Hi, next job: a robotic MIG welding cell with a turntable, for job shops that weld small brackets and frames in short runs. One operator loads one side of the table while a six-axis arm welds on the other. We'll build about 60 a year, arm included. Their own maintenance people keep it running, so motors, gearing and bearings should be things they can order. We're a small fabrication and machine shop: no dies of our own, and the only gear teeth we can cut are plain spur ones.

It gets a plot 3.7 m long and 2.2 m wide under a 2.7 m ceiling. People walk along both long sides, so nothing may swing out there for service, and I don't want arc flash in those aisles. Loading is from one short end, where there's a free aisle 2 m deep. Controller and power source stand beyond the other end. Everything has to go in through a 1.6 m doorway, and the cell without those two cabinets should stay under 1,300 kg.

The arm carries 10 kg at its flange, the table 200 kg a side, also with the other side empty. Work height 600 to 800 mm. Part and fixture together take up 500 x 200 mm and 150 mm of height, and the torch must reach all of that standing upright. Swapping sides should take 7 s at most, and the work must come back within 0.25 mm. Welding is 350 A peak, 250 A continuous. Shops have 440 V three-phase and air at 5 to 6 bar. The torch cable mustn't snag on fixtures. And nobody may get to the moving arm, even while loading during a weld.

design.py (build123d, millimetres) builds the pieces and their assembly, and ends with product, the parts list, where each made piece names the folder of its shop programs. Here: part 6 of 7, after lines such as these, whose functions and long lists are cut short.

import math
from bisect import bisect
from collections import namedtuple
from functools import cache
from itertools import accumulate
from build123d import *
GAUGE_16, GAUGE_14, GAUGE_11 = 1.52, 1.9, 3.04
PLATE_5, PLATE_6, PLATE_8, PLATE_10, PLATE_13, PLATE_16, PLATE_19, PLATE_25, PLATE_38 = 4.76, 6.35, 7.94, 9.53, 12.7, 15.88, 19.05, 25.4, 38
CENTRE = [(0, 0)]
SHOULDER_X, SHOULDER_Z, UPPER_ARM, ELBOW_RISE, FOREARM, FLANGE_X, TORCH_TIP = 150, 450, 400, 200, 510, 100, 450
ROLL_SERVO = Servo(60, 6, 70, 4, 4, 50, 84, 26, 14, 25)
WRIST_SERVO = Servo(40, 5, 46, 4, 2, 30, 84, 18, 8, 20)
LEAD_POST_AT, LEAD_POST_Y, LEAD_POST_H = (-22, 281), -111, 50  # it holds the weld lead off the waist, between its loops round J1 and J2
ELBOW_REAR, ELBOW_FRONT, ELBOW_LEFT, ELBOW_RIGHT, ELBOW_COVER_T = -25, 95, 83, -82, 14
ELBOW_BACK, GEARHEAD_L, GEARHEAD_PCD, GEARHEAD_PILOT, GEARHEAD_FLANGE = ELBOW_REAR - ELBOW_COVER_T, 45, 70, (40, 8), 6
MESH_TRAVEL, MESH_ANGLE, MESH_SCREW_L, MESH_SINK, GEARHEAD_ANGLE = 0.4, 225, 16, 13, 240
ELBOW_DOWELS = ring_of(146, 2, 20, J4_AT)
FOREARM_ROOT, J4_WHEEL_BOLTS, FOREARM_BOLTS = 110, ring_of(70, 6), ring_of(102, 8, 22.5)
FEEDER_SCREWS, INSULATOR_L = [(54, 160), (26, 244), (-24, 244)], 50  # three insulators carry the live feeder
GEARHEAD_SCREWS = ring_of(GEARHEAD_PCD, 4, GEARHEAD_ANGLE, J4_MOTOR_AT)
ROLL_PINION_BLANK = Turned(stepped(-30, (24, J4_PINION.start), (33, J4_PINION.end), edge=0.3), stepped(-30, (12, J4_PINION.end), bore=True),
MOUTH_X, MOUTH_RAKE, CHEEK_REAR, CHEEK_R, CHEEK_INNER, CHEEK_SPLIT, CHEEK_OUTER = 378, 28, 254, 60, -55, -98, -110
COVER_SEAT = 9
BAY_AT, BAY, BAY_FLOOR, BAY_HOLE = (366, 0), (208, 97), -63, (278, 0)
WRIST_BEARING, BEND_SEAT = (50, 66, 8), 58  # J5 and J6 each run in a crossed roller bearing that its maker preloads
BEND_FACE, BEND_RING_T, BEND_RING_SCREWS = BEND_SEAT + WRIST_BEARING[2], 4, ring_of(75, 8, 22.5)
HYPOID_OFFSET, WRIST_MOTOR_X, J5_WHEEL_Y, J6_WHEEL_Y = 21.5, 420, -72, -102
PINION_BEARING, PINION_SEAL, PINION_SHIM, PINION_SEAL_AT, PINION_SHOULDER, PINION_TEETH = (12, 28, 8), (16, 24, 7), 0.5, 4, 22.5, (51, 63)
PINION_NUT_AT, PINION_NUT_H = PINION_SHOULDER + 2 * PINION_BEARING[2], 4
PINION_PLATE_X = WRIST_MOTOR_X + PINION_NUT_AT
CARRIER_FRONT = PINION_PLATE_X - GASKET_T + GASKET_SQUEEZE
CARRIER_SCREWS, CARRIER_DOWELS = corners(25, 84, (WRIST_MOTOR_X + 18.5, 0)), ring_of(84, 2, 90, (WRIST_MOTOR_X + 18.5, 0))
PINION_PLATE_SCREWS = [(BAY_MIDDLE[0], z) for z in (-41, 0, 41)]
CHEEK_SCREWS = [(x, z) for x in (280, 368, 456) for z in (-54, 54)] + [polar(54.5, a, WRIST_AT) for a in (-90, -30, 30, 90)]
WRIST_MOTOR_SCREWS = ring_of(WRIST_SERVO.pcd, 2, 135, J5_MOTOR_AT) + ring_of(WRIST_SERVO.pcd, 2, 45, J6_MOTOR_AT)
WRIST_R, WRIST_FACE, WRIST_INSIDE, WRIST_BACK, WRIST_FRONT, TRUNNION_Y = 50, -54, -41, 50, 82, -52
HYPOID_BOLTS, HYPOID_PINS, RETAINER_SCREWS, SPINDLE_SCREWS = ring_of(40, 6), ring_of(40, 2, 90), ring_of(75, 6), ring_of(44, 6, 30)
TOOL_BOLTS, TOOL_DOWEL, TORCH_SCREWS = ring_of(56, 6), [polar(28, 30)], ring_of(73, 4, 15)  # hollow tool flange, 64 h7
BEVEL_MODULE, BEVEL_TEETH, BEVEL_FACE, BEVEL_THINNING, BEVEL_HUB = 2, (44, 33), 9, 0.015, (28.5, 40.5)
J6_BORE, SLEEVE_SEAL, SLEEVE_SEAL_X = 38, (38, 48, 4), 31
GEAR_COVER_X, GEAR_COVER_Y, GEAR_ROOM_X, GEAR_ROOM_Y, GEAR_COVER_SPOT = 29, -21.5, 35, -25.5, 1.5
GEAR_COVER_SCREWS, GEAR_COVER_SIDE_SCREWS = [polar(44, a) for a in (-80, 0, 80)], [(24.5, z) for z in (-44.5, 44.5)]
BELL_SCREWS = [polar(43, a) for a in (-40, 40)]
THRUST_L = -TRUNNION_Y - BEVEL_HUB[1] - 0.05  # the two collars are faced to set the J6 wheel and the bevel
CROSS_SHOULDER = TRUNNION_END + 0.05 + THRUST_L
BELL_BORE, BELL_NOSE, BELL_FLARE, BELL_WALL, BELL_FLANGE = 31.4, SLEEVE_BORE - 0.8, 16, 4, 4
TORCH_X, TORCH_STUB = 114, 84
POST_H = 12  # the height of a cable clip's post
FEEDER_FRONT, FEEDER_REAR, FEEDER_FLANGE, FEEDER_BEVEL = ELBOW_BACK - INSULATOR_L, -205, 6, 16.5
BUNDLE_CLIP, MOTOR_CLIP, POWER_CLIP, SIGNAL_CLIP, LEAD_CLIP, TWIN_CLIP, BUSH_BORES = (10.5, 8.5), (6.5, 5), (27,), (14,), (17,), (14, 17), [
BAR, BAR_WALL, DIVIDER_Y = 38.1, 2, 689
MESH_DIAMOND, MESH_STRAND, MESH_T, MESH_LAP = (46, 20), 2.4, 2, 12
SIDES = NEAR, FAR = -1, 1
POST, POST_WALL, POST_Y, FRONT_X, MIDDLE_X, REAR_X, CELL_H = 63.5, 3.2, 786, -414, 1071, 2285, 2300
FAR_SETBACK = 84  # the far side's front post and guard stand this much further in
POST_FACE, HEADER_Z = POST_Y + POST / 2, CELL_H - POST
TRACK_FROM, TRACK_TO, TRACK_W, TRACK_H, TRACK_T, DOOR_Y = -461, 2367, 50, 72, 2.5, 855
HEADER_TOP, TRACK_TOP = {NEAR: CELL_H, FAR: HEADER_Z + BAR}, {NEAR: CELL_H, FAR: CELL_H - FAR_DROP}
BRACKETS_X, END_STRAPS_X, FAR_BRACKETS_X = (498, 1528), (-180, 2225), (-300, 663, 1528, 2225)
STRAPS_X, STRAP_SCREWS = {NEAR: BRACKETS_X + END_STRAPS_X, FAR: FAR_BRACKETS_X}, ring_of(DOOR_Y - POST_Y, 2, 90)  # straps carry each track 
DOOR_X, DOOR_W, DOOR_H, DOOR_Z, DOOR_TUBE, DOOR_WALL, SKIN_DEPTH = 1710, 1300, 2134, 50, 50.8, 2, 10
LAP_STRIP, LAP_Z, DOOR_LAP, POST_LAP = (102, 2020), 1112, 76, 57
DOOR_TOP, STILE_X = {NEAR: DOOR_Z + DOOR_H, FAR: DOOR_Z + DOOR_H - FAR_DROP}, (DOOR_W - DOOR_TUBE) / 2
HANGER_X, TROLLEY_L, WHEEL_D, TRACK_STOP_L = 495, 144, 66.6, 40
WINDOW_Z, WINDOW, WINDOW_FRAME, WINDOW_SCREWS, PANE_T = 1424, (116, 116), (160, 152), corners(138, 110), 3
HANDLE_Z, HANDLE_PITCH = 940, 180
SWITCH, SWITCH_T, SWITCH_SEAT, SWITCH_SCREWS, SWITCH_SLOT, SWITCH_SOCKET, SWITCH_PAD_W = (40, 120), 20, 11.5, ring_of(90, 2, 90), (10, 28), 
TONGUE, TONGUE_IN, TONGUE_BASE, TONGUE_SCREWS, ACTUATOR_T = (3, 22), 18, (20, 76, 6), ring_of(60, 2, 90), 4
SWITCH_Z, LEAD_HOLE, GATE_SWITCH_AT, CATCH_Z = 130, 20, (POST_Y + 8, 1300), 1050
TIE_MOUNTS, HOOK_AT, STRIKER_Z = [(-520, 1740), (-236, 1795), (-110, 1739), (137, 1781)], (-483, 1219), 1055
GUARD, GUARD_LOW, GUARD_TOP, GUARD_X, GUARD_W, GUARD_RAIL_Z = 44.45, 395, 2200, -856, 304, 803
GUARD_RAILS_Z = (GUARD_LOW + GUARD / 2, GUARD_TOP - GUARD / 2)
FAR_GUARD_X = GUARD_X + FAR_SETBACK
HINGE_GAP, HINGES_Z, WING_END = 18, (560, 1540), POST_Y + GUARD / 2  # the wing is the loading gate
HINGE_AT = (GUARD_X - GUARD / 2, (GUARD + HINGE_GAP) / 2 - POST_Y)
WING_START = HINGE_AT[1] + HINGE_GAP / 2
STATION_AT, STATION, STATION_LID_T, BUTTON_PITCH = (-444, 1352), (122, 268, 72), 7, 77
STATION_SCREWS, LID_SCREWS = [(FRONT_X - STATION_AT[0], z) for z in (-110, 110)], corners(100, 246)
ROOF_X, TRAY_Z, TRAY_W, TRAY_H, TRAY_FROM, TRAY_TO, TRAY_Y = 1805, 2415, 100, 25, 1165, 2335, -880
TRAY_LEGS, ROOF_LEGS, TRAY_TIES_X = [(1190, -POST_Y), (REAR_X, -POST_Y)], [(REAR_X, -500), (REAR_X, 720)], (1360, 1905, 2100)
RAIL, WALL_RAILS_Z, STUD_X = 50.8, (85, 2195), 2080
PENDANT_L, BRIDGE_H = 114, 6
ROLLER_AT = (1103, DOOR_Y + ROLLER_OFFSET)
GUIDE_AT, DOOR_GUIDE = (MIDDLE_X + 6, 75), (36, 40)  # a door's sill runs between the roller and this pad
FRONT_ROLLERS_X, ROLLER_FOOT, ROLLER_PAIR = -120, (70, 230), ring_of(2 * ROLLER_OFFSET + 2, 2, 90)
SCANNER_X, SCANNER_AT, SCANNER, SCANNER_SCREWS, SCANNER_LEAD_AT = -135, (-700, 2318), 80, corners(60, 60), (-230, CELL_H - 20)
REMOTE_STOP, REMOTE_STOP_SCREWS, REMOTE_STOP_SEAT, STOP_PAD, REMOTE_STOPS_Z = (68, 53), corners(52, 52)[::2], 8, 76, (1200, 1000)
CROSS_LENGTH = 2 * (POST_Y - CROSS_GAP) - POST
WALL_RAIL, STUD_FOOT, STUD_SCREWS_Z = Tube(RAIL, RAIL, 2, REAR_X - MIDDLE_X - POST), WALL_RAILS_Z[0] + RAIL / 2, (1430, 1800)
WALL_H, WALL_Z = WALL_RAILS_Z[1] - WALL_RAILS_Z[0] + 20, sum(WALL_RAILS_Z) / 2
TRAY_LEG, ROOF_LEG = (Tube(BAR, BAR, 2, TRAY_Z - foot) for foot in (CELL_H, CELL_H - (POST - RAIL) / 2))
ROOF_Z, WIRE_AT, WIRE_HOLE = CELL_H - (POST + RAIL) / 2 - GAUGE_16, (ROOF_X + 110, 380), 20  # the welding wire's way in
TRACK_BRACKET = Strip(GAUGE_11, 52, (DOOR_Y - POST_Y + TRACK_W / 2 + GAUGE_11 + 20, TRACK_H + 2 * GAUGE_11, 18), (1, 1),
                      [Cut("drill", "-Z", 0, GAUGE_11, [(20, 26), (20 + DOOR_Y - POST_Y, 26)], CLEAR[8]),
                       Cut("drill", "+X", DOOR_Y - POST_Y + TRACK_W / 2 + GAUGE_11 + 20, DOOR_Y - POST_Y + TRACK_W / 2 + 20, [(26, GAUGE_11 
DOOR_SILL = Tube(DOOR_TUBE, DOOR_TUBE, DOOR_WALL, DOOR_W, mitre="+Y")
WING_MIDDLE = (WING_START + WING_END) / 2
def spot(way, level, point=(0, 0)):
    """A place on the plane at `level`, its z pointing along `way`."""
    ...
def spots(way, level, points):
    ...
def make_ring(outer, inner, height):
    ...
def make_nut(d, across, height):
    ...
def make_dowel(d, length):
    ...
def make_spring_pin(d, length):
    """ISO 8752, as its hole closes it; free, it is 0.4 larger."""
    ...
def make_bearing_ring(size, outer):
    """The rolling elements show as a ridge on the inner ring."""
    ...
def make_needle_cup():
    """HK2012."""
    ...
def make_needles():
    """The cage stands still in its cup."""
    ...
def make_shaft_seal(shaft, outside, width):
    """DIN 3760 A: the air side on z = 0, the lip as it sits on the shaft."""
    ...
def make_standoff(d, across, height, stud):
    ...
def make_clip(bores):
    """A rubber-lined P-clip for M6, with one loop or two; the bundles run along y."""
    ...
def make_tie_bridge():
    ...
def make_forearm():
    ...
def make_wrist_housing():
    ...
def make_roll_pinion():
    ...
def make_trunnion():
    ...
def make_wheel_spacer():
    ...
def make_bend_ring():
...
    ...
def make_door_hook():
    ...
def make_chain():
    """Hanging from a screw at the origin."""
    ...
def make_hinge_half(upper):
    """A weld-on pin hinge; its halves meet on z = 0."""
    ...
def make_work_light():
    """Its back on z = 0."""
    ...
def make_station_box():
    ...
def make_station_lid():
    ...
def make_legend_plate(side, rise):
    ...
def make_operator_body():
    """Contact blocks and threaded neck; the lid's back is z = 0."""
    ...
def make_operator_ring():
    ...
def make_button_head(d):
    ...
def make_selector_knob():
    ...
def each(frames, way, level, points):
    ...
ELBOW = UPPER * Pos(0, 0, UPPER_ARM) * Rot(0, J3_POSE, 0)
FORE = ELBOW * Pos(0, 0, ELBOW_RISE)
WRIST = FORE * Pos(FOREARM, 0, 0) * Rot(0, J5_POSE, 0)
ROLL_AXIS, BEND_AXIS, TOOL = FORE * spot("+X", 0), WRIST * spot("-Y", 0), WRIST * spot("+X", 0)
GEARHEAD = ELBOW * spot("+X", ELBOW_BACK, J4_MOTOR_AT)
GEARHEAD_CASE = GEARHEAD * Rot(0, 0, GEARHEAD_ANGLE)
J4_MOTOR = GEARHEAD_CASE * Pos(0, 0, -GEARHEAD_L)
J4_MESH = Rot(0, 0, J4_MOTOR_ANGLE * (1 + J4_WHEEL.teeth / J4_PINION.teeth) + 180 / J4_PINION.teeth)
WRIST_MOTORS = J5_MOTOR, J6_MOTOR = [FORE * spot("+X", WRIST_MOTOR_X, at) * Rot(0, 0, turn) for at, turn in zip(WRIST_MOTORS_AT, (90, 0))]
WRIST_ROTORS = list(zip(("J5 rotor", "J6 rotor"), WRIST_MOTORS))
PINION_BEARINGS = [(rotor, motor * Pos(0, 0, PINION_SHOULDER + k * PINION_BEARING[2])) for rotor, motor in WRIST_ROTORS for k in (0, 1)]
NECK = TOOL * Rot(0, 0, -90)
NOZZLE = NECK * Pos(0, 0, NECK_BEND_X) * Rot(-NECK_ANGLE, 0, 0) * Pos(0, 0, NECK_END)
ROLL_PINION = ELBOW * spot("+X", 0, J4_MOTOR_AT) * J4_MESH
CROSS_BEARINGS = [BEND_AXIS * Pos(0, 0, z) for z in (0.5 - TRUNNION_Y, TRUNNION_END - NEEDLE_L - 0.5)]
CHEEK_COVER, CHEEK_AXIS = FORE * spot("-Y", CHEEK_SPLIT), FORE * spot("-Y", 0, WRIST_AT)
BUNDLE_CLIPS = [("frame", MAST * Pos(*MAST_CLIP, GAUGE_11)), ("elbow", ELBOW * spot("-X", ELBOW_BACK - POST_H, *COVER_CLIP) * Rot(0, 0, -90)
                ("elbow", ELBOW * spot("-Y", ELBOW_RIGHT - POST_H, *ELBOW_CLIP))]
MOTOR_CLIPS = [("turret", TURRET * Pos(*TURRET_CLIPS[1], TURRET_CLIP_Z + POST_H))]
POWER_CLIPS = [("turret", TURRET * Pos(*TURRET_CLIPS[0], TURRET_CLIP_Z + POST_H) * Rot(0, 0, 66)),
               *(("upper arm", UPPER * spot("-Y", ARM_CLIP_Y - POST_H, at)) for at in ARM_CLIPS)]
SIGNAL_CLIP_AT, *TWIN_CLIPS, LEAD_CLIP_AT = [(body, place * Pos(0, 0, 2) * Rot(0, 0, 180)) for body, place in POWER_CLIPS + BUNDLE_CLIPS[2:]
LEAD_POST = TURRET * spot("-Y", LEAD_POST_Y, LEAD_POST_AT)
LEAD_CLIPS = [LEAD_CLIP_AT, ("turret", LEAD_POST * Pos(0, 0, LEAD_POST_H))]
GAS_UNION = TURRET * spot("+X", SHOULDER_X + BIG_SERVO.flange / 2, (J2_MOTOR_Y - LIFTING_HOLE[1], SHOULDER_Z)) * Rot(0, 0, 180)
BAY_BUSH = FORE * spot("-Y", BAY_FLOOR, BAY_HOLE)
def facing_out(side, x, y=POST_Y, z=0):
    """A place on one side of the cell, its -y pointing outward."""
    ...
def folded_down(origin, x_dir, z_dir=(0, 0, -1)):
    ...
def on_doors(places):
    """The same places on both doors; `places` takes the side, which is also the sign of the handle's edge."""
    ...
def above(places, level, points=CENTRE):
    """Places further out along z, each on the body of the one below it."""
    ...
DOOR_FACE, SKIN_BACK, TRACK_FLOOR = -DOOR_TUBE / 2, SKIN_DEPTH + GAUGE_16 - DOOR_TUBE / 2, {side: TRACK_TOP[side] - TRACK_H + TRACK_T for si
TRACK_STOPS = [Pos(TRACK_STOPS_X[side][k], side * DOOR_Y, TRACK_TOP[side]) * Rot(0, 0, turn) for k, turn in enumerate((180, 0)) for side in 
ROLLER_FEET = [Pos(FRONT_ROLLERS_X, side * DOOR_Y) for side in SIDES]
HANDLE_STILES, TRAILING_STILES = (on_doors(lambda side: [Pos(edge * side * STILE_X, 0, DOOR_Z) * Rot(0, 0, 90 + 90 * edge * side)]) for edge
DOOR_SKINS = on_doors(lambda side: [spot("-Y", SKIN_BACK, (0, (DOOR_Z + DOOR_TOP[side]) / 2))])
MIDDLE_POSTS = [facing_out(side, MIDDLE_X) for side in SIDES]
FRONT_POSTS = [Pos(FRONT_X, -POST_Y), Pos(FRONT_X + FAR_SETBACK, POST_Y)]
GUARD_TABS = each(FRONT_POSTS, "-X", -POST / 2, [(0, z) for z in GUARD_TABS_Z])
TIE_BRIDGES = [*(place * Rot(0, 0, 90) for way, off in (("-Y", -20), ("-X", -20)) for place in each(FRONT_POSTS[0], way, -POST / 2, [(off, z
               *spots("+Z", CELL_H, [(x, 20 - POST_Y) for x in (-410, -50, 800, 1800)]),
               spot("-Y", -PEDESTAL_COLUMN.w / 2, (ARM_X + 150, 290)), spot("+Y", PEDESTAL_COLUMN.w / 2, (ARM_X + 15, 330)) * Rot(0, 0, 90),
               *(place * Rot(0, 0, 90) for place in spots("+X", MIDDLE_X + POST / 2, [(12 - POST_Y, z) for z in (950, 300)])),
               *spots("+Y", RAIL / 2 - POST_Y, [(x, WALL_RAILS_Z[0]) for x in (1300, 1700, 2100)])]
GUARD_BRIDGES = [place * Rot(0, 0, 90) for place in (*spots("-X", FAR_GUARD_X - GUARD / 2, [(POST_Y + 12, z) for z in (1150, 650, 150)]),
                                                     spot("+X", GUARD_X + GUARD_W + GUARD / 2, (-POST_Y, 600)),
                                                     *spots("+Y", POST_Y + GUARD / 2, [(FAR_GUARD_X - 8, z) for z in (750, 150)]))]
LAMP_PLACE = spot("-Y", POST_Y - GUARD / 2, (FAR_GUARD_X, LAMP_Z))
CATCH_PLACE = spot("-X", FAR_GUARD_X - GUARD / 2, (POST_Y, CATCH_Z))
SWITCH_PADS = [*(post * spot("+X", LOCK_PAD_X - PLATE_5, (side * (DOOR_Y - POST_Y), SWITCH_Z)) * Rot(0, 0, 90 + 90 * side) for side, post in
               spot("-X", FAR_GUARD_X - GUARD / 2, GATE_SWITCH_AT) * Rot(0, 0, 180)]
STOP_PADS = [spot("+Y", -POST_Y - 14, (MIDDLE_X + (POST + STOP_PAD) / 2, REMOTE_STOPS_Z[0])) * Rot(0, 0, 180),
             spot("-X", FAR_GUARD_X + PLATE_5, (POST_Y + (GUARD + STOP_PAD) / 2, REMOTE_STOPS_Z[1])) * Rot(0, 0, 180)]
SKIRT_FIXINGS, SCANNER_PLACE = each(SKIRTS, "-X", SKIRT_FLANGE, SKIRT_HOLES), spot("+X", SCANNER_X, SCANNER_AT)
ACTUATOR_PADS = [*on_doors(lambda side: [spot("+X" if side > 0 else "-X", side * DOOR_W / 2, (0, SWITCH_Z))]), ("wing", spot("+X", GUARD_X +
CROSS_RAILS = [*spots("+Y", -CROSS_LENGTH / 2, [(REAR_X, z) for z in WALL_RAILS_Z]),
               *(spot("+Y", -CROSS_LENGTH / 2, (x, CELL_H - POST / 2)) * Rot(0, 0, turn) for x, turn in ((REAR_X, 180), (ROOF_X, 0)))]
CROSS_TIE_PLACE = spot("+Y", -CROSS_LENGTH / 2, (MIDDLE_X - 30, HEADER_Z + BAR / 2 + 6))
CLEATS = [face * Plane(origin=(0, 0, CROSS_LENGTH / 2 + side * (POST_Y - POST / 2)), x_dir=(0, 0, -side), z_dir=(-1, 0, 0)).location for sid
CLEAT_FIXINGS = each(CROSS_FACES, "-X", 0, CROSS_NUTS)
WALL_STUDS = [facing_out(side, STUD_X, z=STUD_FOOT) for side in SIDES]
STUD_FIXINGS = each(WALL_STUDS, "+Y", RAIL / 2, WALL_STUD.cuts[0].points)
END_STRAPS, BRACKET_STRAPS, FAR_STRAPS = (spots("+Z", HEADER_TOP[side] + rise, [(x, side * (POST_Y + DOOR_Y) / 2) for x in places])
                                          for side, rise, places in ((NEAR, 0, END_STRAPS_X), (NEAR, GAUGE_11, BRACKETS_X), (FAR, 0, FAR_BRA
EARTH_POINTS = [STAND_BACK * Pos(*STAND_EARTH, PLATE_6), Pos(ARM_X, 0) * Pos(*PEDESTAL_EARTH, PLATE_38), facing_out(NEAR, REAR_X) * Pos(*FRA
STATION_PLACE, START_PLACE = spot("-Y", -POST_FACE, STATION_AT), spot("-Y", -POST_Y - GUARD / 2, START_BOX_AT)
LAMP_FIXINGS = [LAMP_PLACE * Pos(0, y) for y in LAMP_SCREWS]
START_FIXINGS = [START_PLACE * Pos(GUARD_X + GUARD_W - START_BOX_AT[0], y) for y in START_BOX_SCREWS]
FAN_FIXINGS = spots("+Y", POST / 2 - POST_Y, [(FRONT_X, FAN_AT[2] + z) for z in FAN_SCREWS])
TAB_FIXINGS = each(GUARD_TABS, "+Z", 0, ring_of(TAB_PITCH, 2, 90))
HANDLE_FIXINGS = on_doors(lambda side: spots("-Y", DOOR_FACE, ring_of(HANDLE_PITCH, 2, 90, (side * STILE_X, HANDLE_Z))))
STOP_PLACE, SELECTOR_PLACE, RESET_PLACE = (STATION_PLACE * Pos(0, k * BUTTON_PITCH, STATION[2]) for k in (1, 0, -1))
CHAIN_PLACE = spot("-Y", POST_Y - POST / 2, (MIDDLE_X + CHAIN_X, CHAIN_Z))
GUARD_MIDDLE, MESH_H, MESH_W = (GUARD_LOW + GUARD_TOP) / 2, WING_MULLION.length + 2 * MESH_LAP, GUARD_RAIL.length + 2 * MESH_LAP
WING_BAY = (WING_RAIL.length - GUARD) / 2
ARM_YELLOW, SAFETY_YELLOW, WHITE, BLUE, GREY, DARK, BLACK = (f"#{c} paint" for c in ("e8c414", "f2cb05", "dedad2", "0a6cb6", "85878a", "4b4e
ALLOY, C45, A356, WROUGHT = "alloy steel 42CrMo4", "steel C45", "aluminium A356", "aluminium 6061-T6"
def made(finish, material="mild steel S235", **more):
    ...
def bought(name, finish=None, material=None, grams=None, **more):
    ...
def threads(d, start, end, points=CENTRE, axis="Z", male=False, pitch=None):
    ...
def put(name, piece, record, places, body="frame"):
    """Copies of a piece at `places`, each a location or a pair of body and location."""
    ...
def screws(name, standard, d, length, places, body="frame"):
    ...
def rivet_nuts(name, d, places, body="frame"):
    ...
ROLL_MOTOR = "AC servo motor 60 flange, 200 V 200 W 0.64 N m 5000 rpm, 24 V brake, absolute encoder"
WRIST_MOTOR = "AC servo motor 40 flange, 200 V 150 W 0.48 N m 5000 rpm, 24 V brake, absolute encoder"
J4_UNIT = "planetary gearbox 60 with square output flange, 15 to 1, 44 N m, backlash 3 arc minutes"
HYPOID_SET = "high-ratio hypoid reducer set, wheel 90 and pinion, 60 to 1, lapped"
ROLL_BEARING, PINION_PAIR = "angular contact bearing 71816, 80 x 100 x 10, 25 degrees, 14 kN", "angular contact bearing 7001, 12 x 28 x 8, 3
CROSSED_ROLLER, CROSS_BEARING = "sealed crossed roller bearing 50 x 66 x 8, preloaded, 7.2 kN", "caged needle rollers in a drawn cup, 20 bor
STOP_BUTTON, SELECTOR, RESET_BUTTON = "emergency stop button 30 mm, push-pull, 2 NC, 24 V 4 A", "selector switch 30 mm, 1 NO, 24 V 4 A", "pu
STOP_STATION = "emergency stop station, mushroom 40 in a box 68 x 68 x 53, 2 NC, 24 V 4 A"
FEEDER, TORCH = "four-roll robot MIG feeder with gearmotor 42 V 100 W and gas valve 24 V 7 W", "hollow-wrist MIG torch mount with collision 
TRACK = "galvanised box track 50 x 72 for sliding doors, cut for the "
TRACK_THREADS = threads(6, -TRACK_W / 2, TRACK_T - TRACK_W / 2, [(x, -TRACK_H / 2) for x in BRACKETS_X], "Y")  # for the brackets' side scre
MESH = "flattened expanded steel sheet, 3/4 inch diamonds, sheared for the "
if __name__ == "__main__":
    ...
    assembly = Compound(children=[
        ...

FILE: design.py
        *put("Elbow dowel", make_dowel(5, 16), bought("ISO2338 5x16"), each(ELBOW, "-X", ELBOW_REAR + 8, ELBOW_DOWELS), "elbow"),  # Elbow dowel
        *screws("Mesh screw", "ISO4026", 5, MESH_SCREW_L, ELBOW * mesh_screw_place(), "elbow"),  # Mesh screw
        *put("Gearhead case", make_gearhead_case(), bought(J4_UNIT, BLACK, "steel", 720, threads=threads(4, -GEARHEAD_L, 11 - GEARHEAD_L, servo_screws(ROLL_SERVO))), GEARHEAD_CASE, "elbow"),  # Gearhead case
        *put("Gearhead output", make_gearhead_output(), bought(J4_UNIT, "steel", "steel", 120), GEARHEAD * J4_MESH, "J4 pinion"),  # Gearhead output
        *put("Gearhead input", make_gearhead_input(), bought(J4_UNIT, "steel", "steel", 60), GEARHEAD_CASE, "J4 rotor"),  # Gearhead input
        *screws("Gearhead screw", "ISO4762", 5, 16, each(ELBOW, "-X", ELBOW_BACK - GEARHEAD_FLANGE, GEARHEAD_SCREWS), "elbow"),  # Gearhead screw
        *put("Roll pinion", make_roll_pinion(), made("steel", ALLOY), ROLL_PINION, "J4 pinion"),  # Roll pinion
        *screws("Roll set screw", "ISO4026", 4, 6, each(ROLL_PINION, "+Y", 12, ROLL_PINION_BLANK.cuts[0].points), "J4 pinion"),  # Roll set screw
        *put("J4 motor stator", make_servo_stator(ROLL_SERVO), bought(ROLL_MOTOR, BLACK, "steel", 1000), J4_MOTOR, "elbow"),  # J4 motor stator
        *put("J4 motor rotor", make_servo_rotor(ROLL_SERVO), bought(ROLL_MOTOR, "steel", "steel", 280), J4_MOTOR, "J4 rotor"),  # J4 motor rotor
        *put("J4 motor encoder", make_servo_encoder(ROLL_SERVO), bought(ROLL_MOTOR, "#b5262c plastic", "PA6", 80), J4_MOTOR, "elbow"),  # J4 motor encoder
        *screws("J4 motor screw", "ISO4762", 4, 16, each(J4_MOTOR, "-Z", -ROLL_SERVO.plate, servo_screws(ROLL_SERVO)), "elbow"),  # J4 motor screw
        *put("Forearm", make_forearm(), made(ARM_YELLOW, A356), FORE, "forearm"),  # Forearm
        *screws("Forearm screw", "ISO4762", 5, 20, each(ROLL_AXIS, "-Z", 101.5, FOREARM_BOLTS), "forearm"),  # Forearm screw

        *put("Motor carrier", make_motor_carrier(), made("aluminium", WROUGHT), FORE, "forearm"),  # Motor carrier
        *screws("Carrier screw", "ISO7380", 5, 16, each(FORE, "+Y", CHEEK_INNER - 3, CARRIER_SCREWS), "forearm"),  # Carrier screw
        *put("Carrier dowel", make_dowel(6, 14), bought("ISO2338 6x14"), each(FORE, "+Y", BAY_FLOOR - 7, CARRIER_DOWELS), "forearm"),  # Carrier dowel
        *put("Pinion seal", make_shaft_seal(*PINION_SEAL), bought("rotary shaft seal 16 x 24 x 7, type A, nbr", "black rubber", "rubber", 5), each(WRIST_MOTORS, "+Z", PINION_SEAL_AT, CENTRE), "forearm"),  # Pinion seal
        *put("Pinion shim", make_ring(PINION_BEARING[1], 20, PINION_SHIM), bought("shim ring 20 x 28 x 0.5, steel, DIN 988", "steel", "steel", 1.2), each(WRIST_MOTORS, "+Z", PINION_SHOULDER - PINION_SHIM, CENTRE), "forearm"),  # Pinion shim
        *put("Pinion bearing outer ring", make_bearing_ring(PINION_BEARING, True), bought(PINION_PAIR, "ground steel", "bearing steel", 13), [place for _, place in PINION_BEARINGS], "forearm"),  # Pinion bearing outer ring
        *put("Pinion bearing inner ring", make_bearing_ring(PINION_BEARING, False), bought(PINION_PAIR, "ground steel", "bearing steel", 8), PINION_BEARINGS),  # Pinion bearing inner ring
        *put("Pinion nut", make_nut(12, 17, PINION_NUT_H), bought("shaft lock nut M12 x 1, 17 across flats", "blackened steel", "steel", 4, threads=threads(12, 0, PINION_NUT_H, pitch=1)), above(WRIST_ROTORS, PINION_NUT_AT)),  # Pinion nut
        *put("Carrier gasket", make_carrier_gasket(), made("black rubber", "rubber NBR"), FORE * spot("+X", CARRIER_FRONT), "forearm"),  # Carrier gasket
        *put("Pinion plate", make_pinion_plate(), made("steel"), FORE * spot("+X", PINION_PLATE_X), "forearm"),  # Pinion plate
        *screws("Pinion plate screw", "ISO7380", 5, 16, each(FORE, "+X", PINION_PLATE_X + PLATE_5, PINION_PLATE_SCREWS), "forearm"),  # Pinion plate screw
        *put("Wrist motor stator", make_servo_stator(WRIST_SERVO), bought(WRIST_MOTOR, BLACK, "steel", 560), WRIST_MOTORS, "forearm"),  # Wrist motor stator
        *put("Wrist motor rotor", make_servo_rotor(WRIST_SERVO), bought(WRIST_MOTOR, "steel", "steel", 120), WRIST_ROTORS),  # Wrist motor rotor
        *put("Wrist motor encoder", make_servo_encoder(WRIST_SERVO), bought(WRIST_MOTOR, "#b5262c plastic", "PA6", 35), WRIST_MOTORS, "forearm"),  # Wrist motor encoder
        *screws("Wrist motor screw", "ISO4762", 4, 12, each(FORE, "-X", WRIST_MOTOR_X - WRIST_SERVO.plate, WRIST_MOTOR_SCREWS), "forearm"),  # Wrist motor screw
        *put("Hypoid pinion", make_hypoid_pinion(), bought(HYPOID_SET, "steel", "steel", 55, threads=threads(12, PINION_NUT_AT, PINION_NUT_AT + PINION_NUT_H + 1, male=True, pitch=1)), WRIST_ROTORS),  # Hypoid pinion
        *put("Hypoid wheel", make_hypoid_wheel(), bought(HYPOID_SET, "steel", "steel", 280), [("wrist", WRIST * spot("-Y", J5_WHEEL_Y)), ("cross shaft", WRIST * spot("+Y", J6_WHEEL_Y))]),  # Hypoid wheel
        *put("Bend bearing outer ring", make_bearing_ring(WRIST_BEARING, True), bought(CROSSED_ROLLER, "ground steel", "bearing steel", 45), BEND_AXIS * Pos(0, 0, BEND_SEAT), "forearm"),  # Bend bearing outer ring
        *put("Bend bearing inner ring", make_bearing_ring(WRIST_BEARING, False), bought(CROSSED_ROLLER, "ground steel", "bearing steel", 35), BEND_AXIS * Pos(0, 0, BEND_SEAT), "wrist"),  # Bend bearing inner ring
        *put("Bend ring", make_bend_ring(), made("steel", C45), CHEEK_AXIS, "forearm"),  # Bend ring
        *screws("Bend ring screw", "ISO7380", 3, 10, each(CHEEK_AXIS, "+Z", BEND_FACE + BEND_RING_T, BEND_RING_SCREWS), "forearm"),  # Bend ring screw
        *put("Wheel spacer", make_wheel_spacer(), made("steel", C45), BEND_AXIS, "wrist"),  # Wheel spacer
        *put("Trunnion", make_trunnion(), made("steel", ALLOY), BEND_AXIS, "wrist"),  # Trunnion
        *screws("Trunnion screw", "ISO4762", 4, 35, each(WRIST, "-Y", J5_WHEEL_Y - 6, HYPOID_BOLTS), "wrist"),  # Trunnion screw
        *put("Cheek cover", make_cheek_cover(), made(ARM_YELLOW, A356), CHEEK_COVER, "forearm"),  # Cheek cover
        *screws("Cheek screw", "ISO7380", 4, 16, each(CHEEK_COVER, "+Z", COVER_SEAT, CHEEK_SCREWS), "forearm"),  # Cheek screw
        *put("Wrist housing", make_wrist_housing(), made(ARM_YELLOW, A356), WRIST, "wrist"),  # Wrist housing
        *put("Trunnion pin", make_spring_pin(4, 32), bought("slotted spring pin ISO 8752 4 x 32, heavy duty, 11.24 kN", "blackened steel", "spring steel"), each(BEND_AXIS, "+Z", 46, HYPOID_PINS), "wrist"),  # Trunnion pin
        *put("Cross bearing cup", make_needle_cup(), bought(CROSS_BEARING, "ground steel", "case-hardened sheet steel", 7.7), CROSS_BEARINGS, "wrist"),  # Cross bearing cup
        *put("Cross bearing needles", make_needles(), bought(CROSS_BEARING, "ground steel", "bearing steel", 6.3), CROSS_BEARINGS, "wrist"),  # Cross bearing needles
        *put("Cross shaft", make_cross_shaft(), made("steel", "case-hardening steel 16MnCr5"), BEND_AXIS, "cross shaft"),  # Cross shaft
        *put("Cross wheel pin", make_spring_pin(4, 10), bought("slotted spring pin ISO 8752 4 x 10, heavy duty, 11.24 kN", "blackened steel", "spring steel"), each(BEND_AXIS, "+Z", 96, HYPOID_PINS), "cross shaft"),  # Cross wheel pin
        *screws("Cross wheel screw", "ISO4762", 4, 10, each(WRIST, "+Y", J6_WHEEL_Y + 6, HYPOID_BOLTS), "cross shaft"),  # Cross wheel screw
        *put("Thrust collar", make_thrust_collar(), made("bronze", "phosphor bronze"), [BEND_AXIS * Pos(0, 0, z) for z in (BEVEL_HUB[1], CROSS_SHOULDER - THRUST_L)], "cross shaft"),  # Thrust collar
        *put("Cross bevel", make_cross_bevel(), bought("hardened and lapped straight bevel gear, module 2, 44 teeth, 20 bore with two flats", "steel", "steel", 330), BEND_AXIS, "cross shaft"),  # Cross bevel
        *put("Bevel washer", make_ring(25, 5.3, 1.2), bought("steel end washer 5.3 x 25 x 1.2", "zinc steel", "zinc steel", 4.4), WRIST * spot("+Y", -BEVEL_HUB[0]), "cross shaft"),  # Bevel washer
        *screws("Bevel screw", "ISO7380", 5, 10, WRIST * spot("+Y", 1.2 - BEVEL_HUB[0]), "cross shaft"),  # Bevel screw
        *put("Twist bearing outer ring", make_bearing_ring(WRIST_BEARING, True), bought(CROSSED_ROLLER, "ground steel", "bearing steel", 45), WRIST * spot("-X", WRIST_FRONT), "wrist"),  # Twist bearing outer ring
        *put("Twist bearing inner ring", make_bearing_ring(WRIST_BEARING, False), bought(CROSSED_ROLLER, "ground steel", "bearing steel", 35), WRIST * spot("-X", WRIST_FRONT), "flange"),  # Twist bearing inner ring
        *put("Bearing retainer", make_bearing_retainer(), made("blackened steel", C45), TOOL, "wrist"),  # Bearing retainer
        *screws("Retainer screw", "ISO4762", 3, 16, each(TOOL, "+Z", 91, RETAINER_SCREWS), "wrist"),  # Retainer screw
        *put("Tool flange", make_tool_flange(), made("blackened steel", ALLOY), TOOL, "flange"),  # Tool flange
        *put("Spindle bevel", make_spindle_bevel(), bought("hardened and lapped straight bevel gear, module 2, 33 teeth, hollow hub", "steel", "steel", 200), TOOL, "flange"),  # Spindle bevel
        *screws("Spindle screw", "ISO4762", 3, 12, each(TOOL, "-Z", 44, SPINDLE_SCREWS), "flange"),  # Spindle screw
        *put("Bevel cover", make_bevel_cover(), made(ARM_YELLOW, A356), WRIST, "wrist"),  # Bevel cover
        *screws("Bevel cover screw", "ISO4762", 4, 30, each(WRIST, "-X", GEAR_COVER_X + GEAR_COVER_SPOT, GEAR_COVER_SCREWS), "wrist"),  # Bevel cover screw
        *screws("Bevel cover side screw", "ISO4762", 4, 25, each(WRIST, "+Y", GEAR_COVER_Y - GEAR_COVER_SPOT, GEAR_COVER_SIDE_SCREWS), "wrist"),  # Bevel cover side screw
        *put("Sleeve seal", make_shaft_seal(*SLEEVE_SEAL), bought("narrow rotary shaft seal 38 x 48 x 4, nbr", "black rubber", "rubber", 5), TOOL * Pos(0, 0, SLEEVE_SEAL_X), "wrist"),  # Sleeve seal
        *put("Spindle sleeve", make_spindle_sleeve(), made("blackened steel", C45), TOOL, "flange"),  # Spindle sleeve
        *put("Bell mouth", make_bell_mouth(), made("#e8c414 plastic", "PA12"), WRIST, "wrist"),  # Bell mouth
        *screws("Bell mouth screw", "ISO7380", 4, 12, each(WRIST, "-X", GEAR_COVER_X - BELL_FLANGE, BELL_SCREWS), "wrist"),  # Bell mouth screw

        *put("Tool dowel", make_dowel(4, 12), bought("ISO2338 4x12"), each(TOOL, "+Z", FLANGE_X - 6, TOOL_DOWEL), "flange"),  # Tool dowel
        *put("Torch adapter", make_torch_adapter(), made("black plastic", "phenolic laminate"), TOOL, "flange"),  # Torch adapter
        *screws("Adapter screw", "ISO4762", 4, 12, each(TOOL, "+Z", 106, TOOL_BOLTS), "flange"),  # Adapter screw
        *put("Torch mount", make_torch_mount(), bought(TORCH, "#26282c paint", "aluminium", 1100), TOOL, "flange"),  # Torch mount
        *put("Torch neck", make_torch_neck(), bought(TORCH, "stainless steel", "copper", 380), NECK, "flange"),  # Torch neck
        *put("Torch nozzle", make_torch_nozzle(), bought(TORCH, "#3a3432 paint", "copper", 110), NOZZLE, "flange"),  # Torch nozzle
        *screws("Torch screw", "ISO4762", 4, 16, each(TOOL, "+Z", TORCH_X + 8, TORCH_SCREWS), "flange"),  # Torch screw
        *put("Feeder insulator", make_insulator(), bought("moulded standoff insulator 50 long, M6 stud and bush, 1000 V", "#7a2a1e plastic", "PBT-GF30", 30, threads=threads(6, 0, -7, male=True) + threads(6, INSULATOR_L, INSULATOR_L - 12)), each(ELBOW, "-X", ELBOW_BACK, FEEDER_SCREWS), "elbow"),  # Feeder insulator
        *put("Feeder", make_feeder_body(), bought(FEEDER, "#b01c14 paint", "aluminium", 2200), ELBOW, "elbow"),  # Feeder
        *put("Feeder door", make_feeder_door(), bought(FEEDER, "#8c8480 plastic", "PC", 30), ELBOW, "elbow"),  # Feeder door
        *put("Feeder motor", make_feeder_motor(), bought(FEEDER, BLACK, "steel", 1600), ELBOW, "elbow"),  # Feeder motor
        *screws("Feeder screw", "ISO4762", 6, 16, each(ELBOW, "-X", FEEDER_FRONT - FEEDER_FLANGE, FEEDER_SCREWS), "elbow"),  # Feeder screw
        *put("Gas union", make_gas_union(), bought("brass hose union 10 to 6 with mounting lug", "brass", "brass", 110), GAS_UNION, "turret"),  # Gas union
        *screws("Union screw", "ISO7380", 6, 10, GAS_UNION * Pos(0, 0, 3), "turret"),  # Union screw
        *put("Bundle clip", make_clip(BUNDLE_CLIP), bought("rubber-lined double cable clip 10.5 and 8.5, M6", "black rubber", "steel", 14), BUNDLE_CLIPS),  # Bundle clip
        *put("Motor clip", make_clip(MOTOR_CLIP), bought("rubber-lined double cable clip 6.5 and 5, M6", "black rubber", "steel", 10), MOTOR_CLIPS),  # Motor clip
        *put("Power clip", make_clip(POWER_CLIP), bought("rubber-lined steel cable clip 27, M6", "black rubber", "steel", 19), POWER_CLIPS),  # Power clip
        *put("Signal clip", make_clip(SIGNAL_CLIP), bought("rubber-lined steel cable clip 14, M6", "black rubber", "steel", 12), [SIGNAL_CLIP_AT]),  # Signal clip
        *put("Twin clip", make_clip(TWIN_CLIP), bought("rubber-lined double cable clip 14 and 17, M6", "black rubber", "steel", 18), TWIN_CLIPS),  # Twin clip
        *put("Lead clip", make_clip(LEAD_CLIP), bought("rubber-lined steel cable clip 17, M6", "black rubber", "steel", 14), LEAD_CLIPS),  # Lead clip
        *put("Lead post", make_standoff(6, 10, LEAD_POST_H, 8), bought("hexagon standoff M6 x 50, male-female", "zinc steel", "steel", 33, threads=threads(6, 0, -8, male=True) + threads(6, LEAD_POST_H, LEAD_POST_H - 10.5)), LEAD_POST, "turret"),  # Lead post
        *put("Clip post", make_standoff(6, 10, POST_H, 8), bought("hexagon standoff M6 x 12, male-female", "zinc steel", "steel", 8, threads=threads(6, 0, -8, male=True) + threads(6, POST_H, 1.5)), [(body, place * Pos(0, 0, -POST_H)) for body, place in MOTOR_CLIPS + POWER_CLIPS + BUNDLE_CLIPS[1:]]),  # Clip post
        *screws("Clip screw", "ISO7380", 6, 12, [(body, place * Pos(0, 0, 2)) for body, place in BUNDLE_CLIPS[:2] + MOTOR_CLIPS + LEAD_CLIPS[1:]]),  # Clip screw
        *screws("Long clip screw", "ISO7380", 6, 12, [(body, place * Pos(0, 0, 2)) for body, place in (SIGNAL_CLIP_AT, *TWIN_CLIPS, LEAD_CLIP_AT)]),  # Long clip screw
        *put("Bay bush", make_bay_bush(), bought("split two-way rubber cable bush for a 24 hole", "black rubber", "rubber", 4), BAY_BUSH, "forearm"),  # Bay bush

        *put("Front foot", make_front_foot(), made(WHITE), FRONT_POSTS),  # Front foot
        *put("Door foot", make_door_foot(), made("#3d3830 paint"), MIDDLE_POSTS),  # Door foot
        *put("Rear foot", make_rear_foot(), made("#3d3830 paint"), [facing_out(side, REAR_X) for side in SIDES]),  # Rear foot
        *put("Front post", make_front_post(), made(WHITE), each(FRONT_POSTS, "+Z", PLATE_10, CENTRE)),  # Front post
        *put("Near door post", make_near_door_post(), made(WHITE), Pos(MIDDLE_X, -POST_Y, PLATE_10)),  # Near door post
        *put("Far door post", make_far_door_post(), made(WHITE), Pos(MIDDLE_X, POST_Y, PLATE_10)),  # Far door post
        *put("Rear post", make_rear_post(), made(WHITE), [Pos(REAR_X, side * POST_Y, PLATE_10) for side in SIDES]),  # Rear post
        *put("Foot gusset", make_foot_gusset(), made(WHITE), [post * Rot(0, 0, turn) * spot("-Y", PLATE_6 / 2, (POST / 2, PLATE_10)) for post in FRONT_POSTS for turn in (0, 180)]),  # Foot gusset
        *put("Near header", make_near_header(), made("#b9b3a8 paint"), FRONT_POSTS[0] * spot("+X", -POST / 2, (0, CELL_H - POST / 2))),  # Near header
        *put("Far header", make_far_header(), made("#b9b3a8 paint"), FRONT_POSTS[1] * spot("+X", -POST / 2, (0, HEADER_Z + BAR / 2))),  # Far header
        *put("Head gusset", make_head_gusset(), made(WHITE), each(FRONT_POSTS, "+Y", -PLATE_6 / 2, [(POST / 2, HEADER_Z)])),  # Head gusset
        *put("Wall rail", make_wall_rail(), made(WHITE), spots("+X", MIDDLE_X + POST / 2, [(side * POST_Y, z) for side in SIDES for z in WALL_RAILS_Z])),  # Wall rail
        *put("Wall stud", make_wall_stud(), made(WHITE), WALL_STUDS),  # Wall stud
        *rivet_nuts("Stud rivet nut", 8, STUD_FIXINGS),  # Stud rivet nut
        *screws("Stud screw", "ISO7380", 8, 12, STUD_FIXINGS),  # Stud screw
        *put("Side wall", make_side_wall(), made(WHITE), [spot("-Y", y, ((MIDDLE_X + REAR_X) / 2, WALL_Z)) for y in (-POST_Y - RAIL / 2, POST_Y + RAIL / 2 + GAUGE_16)]),  # Side wall
        *put("Cross tie", make_cross_tie(), made("#b9b3a8 paint"), CROSS_TIE_PLACE),  # Cross tie

        *put("Cross rail", make_cross_rail(), made(WHITE), CROSS_RAILS),  # Cross rail
        *put("Rail cleat", make_rail_cleat(), made(WHITE), CLEATS),  # Rail cleat
        *rivet_nuts("Rail rivet nut", 8, CLEAT_FIXINGS),  # Rail rivet nut
        *screws("Cleat screw", "ISO7380", 8, 20, each(CLEAT_FIXINGS, "+Z", PLATE_6, CENTRE)),  # Cleat screw
        *put("Rear wall", make_rear_wall(), made(WHITE), spots("+X", REAR_X + RAIL / 2, pair(CROSS_LENGTH / 2, [(0, WALL_Z)]))),  # Rear wall
        *put("Rear stud", make_rear_stud(), made(WHITE), [Pos(REAR_X + (RAIL - BAR) / 2, k * (CROSS_LENGTH - BAR) / 2, STUD_FOOT) for k in (-1, 0, 1)]),  # Rear stud
        *put("Roof", make_roof(), made(WHITE), folded_down((REAR_X, -CROSS_LENGTH / 2, ROOF_Z + GAUGE_16), (-1, 0, 0))),  # Roof
        *put("Roof grommet", make_grommet(WIRE_HOLE, GAUGE_16), bought("rubber grommet for a 20 hole in 1.5 mm sheet", "black rubber", "rubber", 2, flexible=True), Pos(*WIRE_AT, ROOF_Z)),  # Roof grommet
        *put("Tray leg", make_tray_leg(), made("#b9a283 paint"), spots("+Z", CELL_H, TRAY_LEGS)),  # Tray leg
        *put("Roof leg", make_roof_leg(), made("#b9a283 paint"), spots("+Z", TRAY_Z - ROOF_LEG.length, ROOF_LEGS)),  # Roof leg
        *put("Long tray", make_long_tray(), made("#b9a283 paint"), folded_down((TRAY_FROM, TRAY_Y + TRAY_W, TRAY_Z + TRAY_H), (0, 0, -1), (0, -1, 0))),  # Long tray
        *put("Short tray", make_short_tray(), made("#b9a283 paint"), folded_down((TRAY_FROM, TRAY_Y + TRAY_W, TRAY_Z + TRAY_H), (0, 0, -1), (1, 0, 0))),  # Short tray
        *put("Cross tray", make_cross_tray(), made("#b9a283 paint"), folded_down((TRAY_TO - TRAY_W, TRAY_Y + TRAY_W, TRAY_Z + TRAY_H), (0, 0, -1), (1, 0, 0))),  # Cross tray
        *put("Tray tie", make_tray_tie(), bought("cable tie 8 x 370", "black plastic", "PA6", 4, flexible=True), [Pos(x, TRAY_Y + TRAY_W / 2, TRAY_Z + TRAY_H / 2) for x in TRAY_TIES_X]),  # Tray tie
        *put("Near track", make_track(NEAR, TRACK_FROM), bought(TRACK + "near side", "zinc steel", "steel", threads=TRACK_THREADS), Pos(0, -DOOR_Y, CELL_H)),  # Near track
        *put("Far track", make_track(FAR, TRACK_FROM + FAR_SETBACK), bought(TRACK + "far side", "zinc steel", "steel"), Pos(0, DOOR_Y, TRACK_TOP[FAR])),  # Far track
        *put("Track bracket", make_track_bracket(), made("zinc steel"), [folded_down((x + TRACK_BRACKET.width / 2, 20 - POST_Y, CELL_H + GAUGE_11), (0, -1, 0)) for x in BRACKETS_X]),  # Track bracket
        *put("Far track bracket", make_far_track_bracket(), made("zinc steel"), [folded_down((x + TRACK_BRACKET.width / 2, DOOR_Y + TRACK_W / 2, TRACK_TOP[FAR] + GAUGE_11), (0, -1, 0)) for x in FAR_BRACKETS_X]),  # Far track bracket
        *put("Track spacer", make_track_spacer(), made("zinc steel"), [Pos(x, DOOR_Y, TRACK_TOP[FAR] + GAUGE_11) for x in FAR_BRACKETS_X]),  # Track spacer
        *rivet_nuts("Frame rivet nut", 8, TAB_FIXINGS + [Pos(x, side * POST_Y, HEADER_TOP[side]) for side in SIDES for x in STRAPS_X[side]]),  # Frame rivet nut
        *rivet_nuts("Post rivet nut", 6, [*each(STATION_PLACE, "+Z", 0, STATION_SCREWS), *FAN_FIXINGS, CHAIN_PLACE, *SKIRT_FIXINGS]),  # Post rivet nut
        *rivet_nuts("Track rivet nut", 8, [Pos(x, side * DOOR_Y, TRACK_TOP[side]) for side in SIDES for x in STRAPS_X[side]]),  # Track rivet nut
        *put("Track strap", make_track_strap(), made("zinc steel"), END_STRAPS + BRACKET_STRAPS + FAR_STRAPS),  # Track strap
        *screws("Strap screw", "ISO7380", 8, 20, each(END_STRAPS, "+Z", PLATE_6, STRAP_SCREWS) + each(FAR_STRAPS, "+Z", PLATE_6, STRAP_SCREWS[1:])),  # Strap screw
        *screws("Long strap screw", "ISO7380", 8, 25, each(BRACKET_STRAPS, "+Z", PLATE_6, STRAP_SCREWS)),  # Long strap screw
        *screws("Spacer screw", "ISO4762", 8, 55, each(FAR_STRAPS, "+Z", PLATE_6, STRAP_SCREWS[:1])),  # Spacer screw
        *screws("Bracket screw", "ISO7380", 6, 6, spots("-Y", -DOOR_Y - TRACK_W / 2 - GAUGE_11, [(x, CELL_H - TRACK_H / 2) for x in BRACKETS_X])),  # Bracket screw
        *put("Track stop", make_track_stop(), bought("rubber-buffered end stop for box track, M8", "black plastic", "PA6", 100, threads=threads(8, 0, -14)), each(TRACK_STOPS, "+Z", -TRACK_T, CENTRE)),  # Track stop
        *screws("Track stop screw", "ISO7380", 8, 16, TRACK_STOPS),  # Track stop screw
        *put("Guide roller", make_guide_roller(), bought("door guide roller 40 on an M10 stud", "black plastic", "PA6", 150, threads=threads(10, 0, -9.5, male=True)), [Pos(ROLLER_AT[0], side * ROLLER_AT[1], PLATE_10) for side in SIDES] + each(ROLLER_FEET, "+Z", PLATE_10, ROLLER_PAIR)),  # Guide roller
        *put("Roller foot", make_roller_foot(), made("#3d3830 paint"), ROLLER_FEET),  # Roller foot
        *put("Door guide", make_door_guide(), made(WHITE), [spot(way, side * POST_FACE, GUIDE_AT) for side, way in zip(SIDES, ("-Y", "+Y"))]),  # Door guide
        *put("Jamb strip", make_lap_strip(), made(WHITE, folder="lap_strip"), spot("-Y", -POST_FACE, (MIDDLE_X - POST / 2 - POST_LAP + LAP_STRIP[0] / 2, LAP_Z))),  # Jamb strip
        *put("Lock pad", make_lock_pad(), made(WHITE), SWITCH_PADS[:2]),  # Lock pad
        *put("Switch pad", make_switch_pad(), made(SAFETY_YELLOW), SWITCH_PADS[2:]),  # Switch pad
        *put("Door switch", make_door_switch(), bought("guard-locking safety switch 120 x 40 x 20, 2000 N, bistable, 24 V 0.2 A, two monitored outputs, with M12 plug", "#33302e plastic", "PA6", 190), each(SWITCH_PADS, "+Z", PLATE_5, CENTRE)),  # Door switch
        *screws("Door switch screw", "ISO7380", 5, 16, each(SWITCH_PADS, "+Z", PLATE_5 + SWITCH_SEAT, SWITCH_SCREWS)),  # Door switch screw
        *put("Post grommet", make_grommet(LEAD_HOLE, POST_WALL), bought("rubber grommet for a 20 hole in a 3 mm wall", "black rubber", "rubber", 2, flexible=True), spot("+Y", POST / 2 - POST_WALL - POST_Y, SCANNER_LEAD_AT)),  # Post grommet
        *put("Scanner bracket", make_scanner_bracket(), made("#b9b3a8 paint"), SCANNER_PLACE * Pos(0, 0, -PLATE_5)),  # Scanner bracket
        *put("Scanner", make_scanner(), bought("safety laser scanner 80 x 80 x 95, 270 degrees, 24 V 6 W, two monitored outputs, M12 socket", BLACK, "aluminium", 800, threads=threads(5, 0, 9, SCANNER_SCREWS)), SCANNER_PLACE),  # Scanner
        *screws("Scanner screw", "ISO7380", 5, 12, each(SCANNER_PLACE, "-Z", -PLATE_5, SCANNER_SCREWS)),  # Scanner screw
        *put("Stop pad", make_stop_pad(), made(WHITE), STOP_PADS[0]),  # Stop pad
        *put("Guard stop pad", make_stop_pad(), made(SAFETY_YELLOW, folder="stop_pad"), STOP_PADS[1]),  # Guard stop pad
        *put("Remote stop", make_remote_stop(), bought(STOP_STATION, "#f5b400 plastic", "PC", 170), each(STOP_PADS, "+Z", PLATE_5, CENTRE)),  # Remote stop
        *put("Remote stop head", make_button_head(40), bought(STOP_STATION, "#b01c14 plastic", "PC", 15), each(STOP_PADS, "+Z", PLATE_5 + REMOTE_STOP[1], CENTRE)),  # Remote stop head
        *screws("Remote stop screw", "ISO4762", 4, 12, each(STOP_PADS, "+Z", PLATE_5 + REMOTE_STOP_SEAT, REMOTE_STOP_SCREWS)),  # Remote stop screw
        *screws("Earth screw", "ISO4762", 6, 8, EARTH_POINTS),  # Earth screw
        *put("Tie bridge", make_tie_bridge(), bought("weld-on steel bridge for cable ties", WHITE, "mild steel S235"), TIE_BRIDGES),  # Tie bridge
        *put("Chain", make_chain(), bought("welded link chain 3 mm, 17 links, with end eye", "zinc steel", "steel", 65), CHAIN_PLACE),  # Chain
        *screws("Chain screw", "ISO7380", 6, 20, CHAIN_PLACE * Pos(0, 0, 9)),  # Chain screw

        *put("Handle stile", make_handle_stile(), made(BLUE), HANDLE_STILES[:1]),  # Handle stile
        *put("Far handle stile", make_far_handle_stile(), made(BLUE), HANDLE_STILES[1:]),  # Far handle stile
        *put("Switch stile", make_switch_stile(), made(BLUE), TRAILING_STILES[:1]),  # Switch stile
        *put("Far trailing stile", make_far_trailing_stile(), made(BLUE), TRAILING_STILES[1:]),  # Far trailing stile
        *put("Door head", make_door_head(), made(BLUE), on_doors(lambda side: [spot("+X", -DOOR_SILL.length / 2, (0, DOOR_TOP[side] - DOOR_TUBE / 2))])),  # Door head
        *put("Pendant sleeve", make_pendant_sleeve(), made(BLUE), on_doors(lambda side: spots("+Z", DOOR_TOP[side], pair(2 * HANGER_X, CENTRE)))),  # Pendant sleeve
        *put("Door sill", make_door_sill(), made(BLUE), on_doors(lambda side: [spot("+X", -DOOR_SILL.length / 2, (0, DOOR_Z + DOOR_TUBE / 2))])),  # Door sill
        *put("Door skin", make_door_skin(), made(BLUE), DOOR_SKINS[:1]),  # Door skin
        *put("Far door skin", make_far_door_skin(), made(BLUE), DOOR_SKINS[1:]),  # Far door skin
        *put("Lap strip", make_lap_strip(), made(BLUE), on_doors(lambda side: [spot("+Y", DOOR_TUBE / 2, (side * (LAP_STRIP[0] / 2 - DOOR_LAP - DOOR_W / 2), LAP_Z))])),  # Lap strip
        *put("Door hanger", make_door_hanger(), made(BLUE), on_doors(lambda side: spots("-Y", DOOR_FACE, pair(2 * HANGER_X, [(-52, DOOR_TOP[side] - DOOR_TUBE)])))),  # Door hanger
        *put("Striker", make_striker(), made("#3f6788 paint"), on_doors(lambda side: [spot("+X" if side > 0 else "-X", side * DOOR_W / 2, (0, STRIKER_Z))])),  # Striker
        *put("Trolley", make_trolley(), bought("four-wheel door trolley with M12 pendant bolt, 100 kg", "zinc steel", "steel", 1100, threads=threads(12, -6, -PENDANT_L, male=True)), on_doors(lambda side: spots("+Z", TRACK_FLOOR[side], pair(2 * HANGER_X, CENTRE)))),  # Trolley
        *put("Upper pendant nut", make_nut(12, 18, 10.8), bought("ISO4032 M12"), on_doors(lambda side: spots("+Z", DOOR_TOP[side], pair(2 * HANGER_X, CENTRE)))),  # Upper pendant nut
        *put("Lower pendant nut", make_nut(12, 18, 10.8), bought("ISO4032 M12"), on_doors(lambda side: spots("-Z", DOOR_TOP[side] - DOOR_TUBE, pair(2 * HANGER_X, CENTRE)))),  # Lower pendant nut
        *put("Window pane", make_window_pane(), bought("amber welding filter pane 156 x 148 x 3, drilled", "#8a5a08 plastic", "PC", 80), on_doors(lambda side: [spot("-Y", SKIN_BACK - GAUGE_16, (0, WINDOW_Z))])),  # Window pane
        *put("Window frame", make_window_frame(), made("#c9bfa6 paint", WROUGHT), on_doors(lambda side: [spot("-Y", SKIN_BACK - GAUGE_16 - PANE_T, (0, WINDOW_Z))])),  # Window frame
        *screws("Window screw", "ISO7380", 4, 12, on_doors(lambda side: spots("+Y", SKIN_BACK, [(x, WINDOW_Z + z) for x, z in WINDOW_SCREWS]))),  # Window screw
        *put("Door handle", make_door_handle(), bought("bridge handle, 180 centres, M6", "black plastic", "PA6-GF30", 150), on_doors(lambda side: [spot("-Y", DOOR_FACE, (side * STILE_X, HANDLE_Z))])),  # Door handle
        *rivet_nuts("Handle rivet nut", 6, HANDLE_FIXINGS),  # Handle rivet nut
        *screws("Handle screw", "ISO4762", 6, 20, above(HANDLE_FIXINGS, 8)),  # Handle screw
        *put("Actuator pad", make_actuator_pad(), made(BLUE), ACTUATOR_PADS[:2]),  # Actuator pad
        *put("Gate actuator pad", make_actuator_pad(), made(SAFETY_YELLOW, folder="actuator_pad"), ACTUATOR_PADS[2:]),  # Gate actuator pad
        *put("Switch actuator", make_switch_actuator(), bought("upright coded tongue for a guard-locking switch", "stainless steel", "steel", 55), above(ACTUATOR_PADS, PLATE_5)),  # Switch actuator
        *screws("Actuator screw", "ISO10642", 5, 8, above(ACTUATOR_PADS, PLATE_5 + ACTUATOR_T, TONGUE_SCREWS)),  # Actuator screw
        *put("Tie mount", make_tie_mount(), bought("self-adhesive tie mount 36 x 30", "#a9b4bd plastic", "PA6", 3), spots("-Y", DOOR_FACE + SKIN_DEPTH - DOOR_Y, [(DOOR_X + x, z) for x, z in TIE_MOUNTS]), "near door"),  # Tie mount
        *put("Door hook", make_door_hook(), bought("self-adhesive wire hook", "#23527c paint", "steel", 28), spot("-Y", DOOR_FACE + SKIN_DEPTH - DOOR_Y, (DOOR_X + HOOK_AT[0], HOOK_AT[1])), "near door"),  # Door hook

        *put("Guard foot", make_guard_foot(), made(SAFETY_YELLOW), [Pos(GUARD_X, -POST_Y), Pos(FAR_GUARD_X, POST_Y)]),  # Guard foot
        *put("Guard post", make_guard_post(), made(SAFETY_YELLOW), [facing_out(NEAR, GUARD_X, z=PLATE_6), facing_out(FAR, FAR_GUARD_X, z=PLATE_6)]),  # Guard post
        *put("Guard rail", make_guard_rail(), made(SAFETY_YELLOW), spots("+X", GUARD_X + GUARD / 2, [(-POST_Y, z) for z in GUARD_RAILS_Z]) + spots("+X", FAR_GUARD_X + GUARD / 2, [(POST_Y, z) for z in (*GUARD_RAILS_Z, GUARD_RAIL_Z)])),  # Guard rail
        *put("Guard stile", make_guard_stile(), made(SAFETY_YELLOW), each(FRONT_POSTS, "+Z", GUARD_LOW, [(GUARD_X + GUARD_W - FRONT_X, 0)])),  # Guard stile
        *put("Guard stub", make_guard_stub(), made(SAFETY_YELLOW), each(GUARD_TABS, "+Z", PLATE_6, CENTRE)),  # Guard stub
        *put("Guard tab", make_guard_tab(), made(SAFETY_YELLOW), GUARD_TABS),  # Guard tab
        *screws("Guard tab screw", "ISO7380", 8, 20, each(TAB_FIXINGS, "+Z", PLATE_6, CENTRE)),  # Guard tab screw
        *put("Near mesh", make_mesh(MESH_W, MESH_H), bought(MESH + "near guard", "#f0d860 paint", "mild steel S235"), spot("+Y", GUARD / 2 - POST_Y, (GUARD_X + GUARD_W / 2, GUARD_MIDDLE))),  # Near mesh
        *put("Far mesh", make_mesh(MESH_W, MESH_H), bought(MESH + "far guard", "#c9a91c paint", "mild steel S235"), spot("+Y", POST_Y + GUARD / 2, (FAR_GUARD_X + GUARD_W / 2, GUARD_MIDDLE))),  # Far mesh
        *put("Gap strip", make_gap_strip(), made(SAFETY_YELLOW), spot("+Y", POST_Y - GUARD / 2 + 5, ((GUARD_X + FAR_GUARD_X) / 2 + 3, GUARD_MIDDLE))),  # Gap strip
        *put("Guard tie bridge", make_tie_bridge(), bought("weld-on steel bridge for cable ties", SAFETY_YELLOW, "mild steel S235"), GUARD_BRIDGES),  # Guard tie bridge
        *put("Hinge pin half", make_hinge_half(False), bought("weld-on pin hinge 16 x 100", SAFETY_YELLOW, "mild steel S235"), [Pos(*HINGE_AT, z) for z in HINGES_Z]),  # Hinge pin half
        *put("Gate stop", make_gate_stop(), made(SAFETY_YELLOW), Pos(*HINGE_AT, GUARD_RAILS_Z[1] - PLATE_10 / 2)),  # Gate stop
        *put("Hinge socket half", make_hinge_half(True), bought("weld-on pin hinge 16 x 100", SAFETY_YELLOW, "mild steel S235"), [Pos(*HINGE_AT, z) for z in HINGES_Z], "wing"),  # Hinge socket half
        *put("Wing stile", make_wing_stile(), made(SAFETY_YELLOW), [Pos(GUARD_X, y, GUARD_LOW) for y in (WING_START + GUARD / 2, WING_END - GUARD / 2)], "wing"),  # Wing stile
        *put("Wing rail", make_wing_rail(), made(SAFETY_YELLOW), spots("+Y", WING_START + GUARD, [(GUARD_X, z) for z in GUARD_RAILS_Z]), "wing"),  # Wing rail
        *put("Wing mullion", make_wing_mullion(), made(SAFETY_YELLOW), Pos(GUARD_X, WING_MIDDLE, GUARD_LOW + GUARD), "wing"),  # Wing mullion
        *put("Wing mesh", make_mesh(WING_BAY + 2 * MESH_LAP, MESH_H), bought(MESH + "wing", "#c9a91c paint", "mild steel S235"), spots("+X", GUARD_X - GUARD / 2 - MESH_T, pair(WING_BAY + GUARD, [(WING_MIDDLE, GUARD_MIDDLE)])), "wing"),  # Wing mesh
        *rivet_nuts("Guard rivet nut", 5, [*LAMP_FIXINGS, *START_FIXINGS, CATCH_PLACE]),  # Guard rivet nut
        *put("Gate catch", make_gate_catch(), bought("adjustable magnetic gate stop, M5 stud, 60 N", "zinc steel", "steel", 80, threads=threads(5, 0, -10, male=True)), CATCH_PLACE),  # Gate catch
        *put("Work light", make_work_light(), bought("machine light bar 1150, 24 V 12 W, M12 socket", BLACK, "aluminium", 1100), LAMP_PLACE),  # Work light
        *screws("Work light screw", "ISO4762", 5, 16, each(LAMP_FIXINGS, "+Z", 6, CENTRE)),  # Work light screw

        *put("Station box", make_station_box(), bought("three-hole push button enclosure with conduit hub and a spare gland", "#8f9294 paint", "steel", 1300, threads=threads(6, STATION[2], STATION[2] - 10, LID_SCREWS)), STATION_PLACE),  # Station box
        *screws("Station screw", "ISO7380", 6, 16, each(STATION_PLACE, "+Z", 2, STATION_SCREWS)),  # Station screw
        *put("Station lid", make_station_lid(), bought("lid of a three-hole push button enclosure", "#8f9294 paint", "aluminium", 450), SELECTOR_PLACE),  # Station lid
        *screws("Station lid screw", "ISO7380", 6, 16, each(SELECTOR_PLACE, "+Z", STATION_LID_T, LID_SCREWS)),  # Station lid screw
        *put("Stop legend", make_legend_plate(82, 13), bought("yellow legend plate for a 30 mm operator", "#f5b400 paint", "aluminium", 16), STOP_PLACE * Pos(0, 0, STATION_LID_T)),  # Stop legend
        *put("Legend", make_legend_plate(61, 3), bought("legend plate for a 30 mm operator", "aluminium", "aluminium", 8), each([SELECTOR_PLACE, RESET_PLACE], "+Z", STATION_LID_T, CENTRE)),  # Legend
        *put("Stop button", make_operator_body(), bought(STOP_BUTTON, "black plastic", "PA6", 110, threads=threads(30, 7, 18, male=True)), STOP_PLACE),  # Stop button
        *put("Stop button head", make_button_head(29), bought(STOP_BUTTON, "#e0b868 plastic", "PC", 10), STOP_PLACE * Pos(0, 0, 18)),  # Stop button head
        *put("Selector", make_operator_body(), bought(SELECTOR, "black plastic", "PA6", 90, threads=threads(30, 7, 18, male=True)), SELECTOR_PLACE),  # Selector
        *put("Selector knob", make_selector_knob(), bought(SELECTOR, "black plastic", "PA6", 10), SELECTOR_PLACE * Pos(0, 0, 18) * Rot(0, 0, -45)),  # Selector knob
        *put("Reset button", make_operator_body(), bought(RESET_BUTTON, "black plastic", "PA6", 90, threads=threads(30, 7, 18, male=True)), RESET_PLACE),  # Reset button
        *put("Reset button head", make_button_head(28), bought(RESET_BUTTON, "#6e5238 plastic", "PC", 10), RESET_PLACE * Pos(0, 0, 18)),  # Reset button head
        *put("Operator ring", make_operator_ring(), bought("chromed ring nut M30 x 1.5 for an operator", "chrome", "zinc", 40, threads=threads(30, 0, 12)), each([STOP_PLACE, SELECTOR_PLACE, RESET_PLACE], "+Z", STATION_LID_T + 1, CENTRE)),  # Operator ring
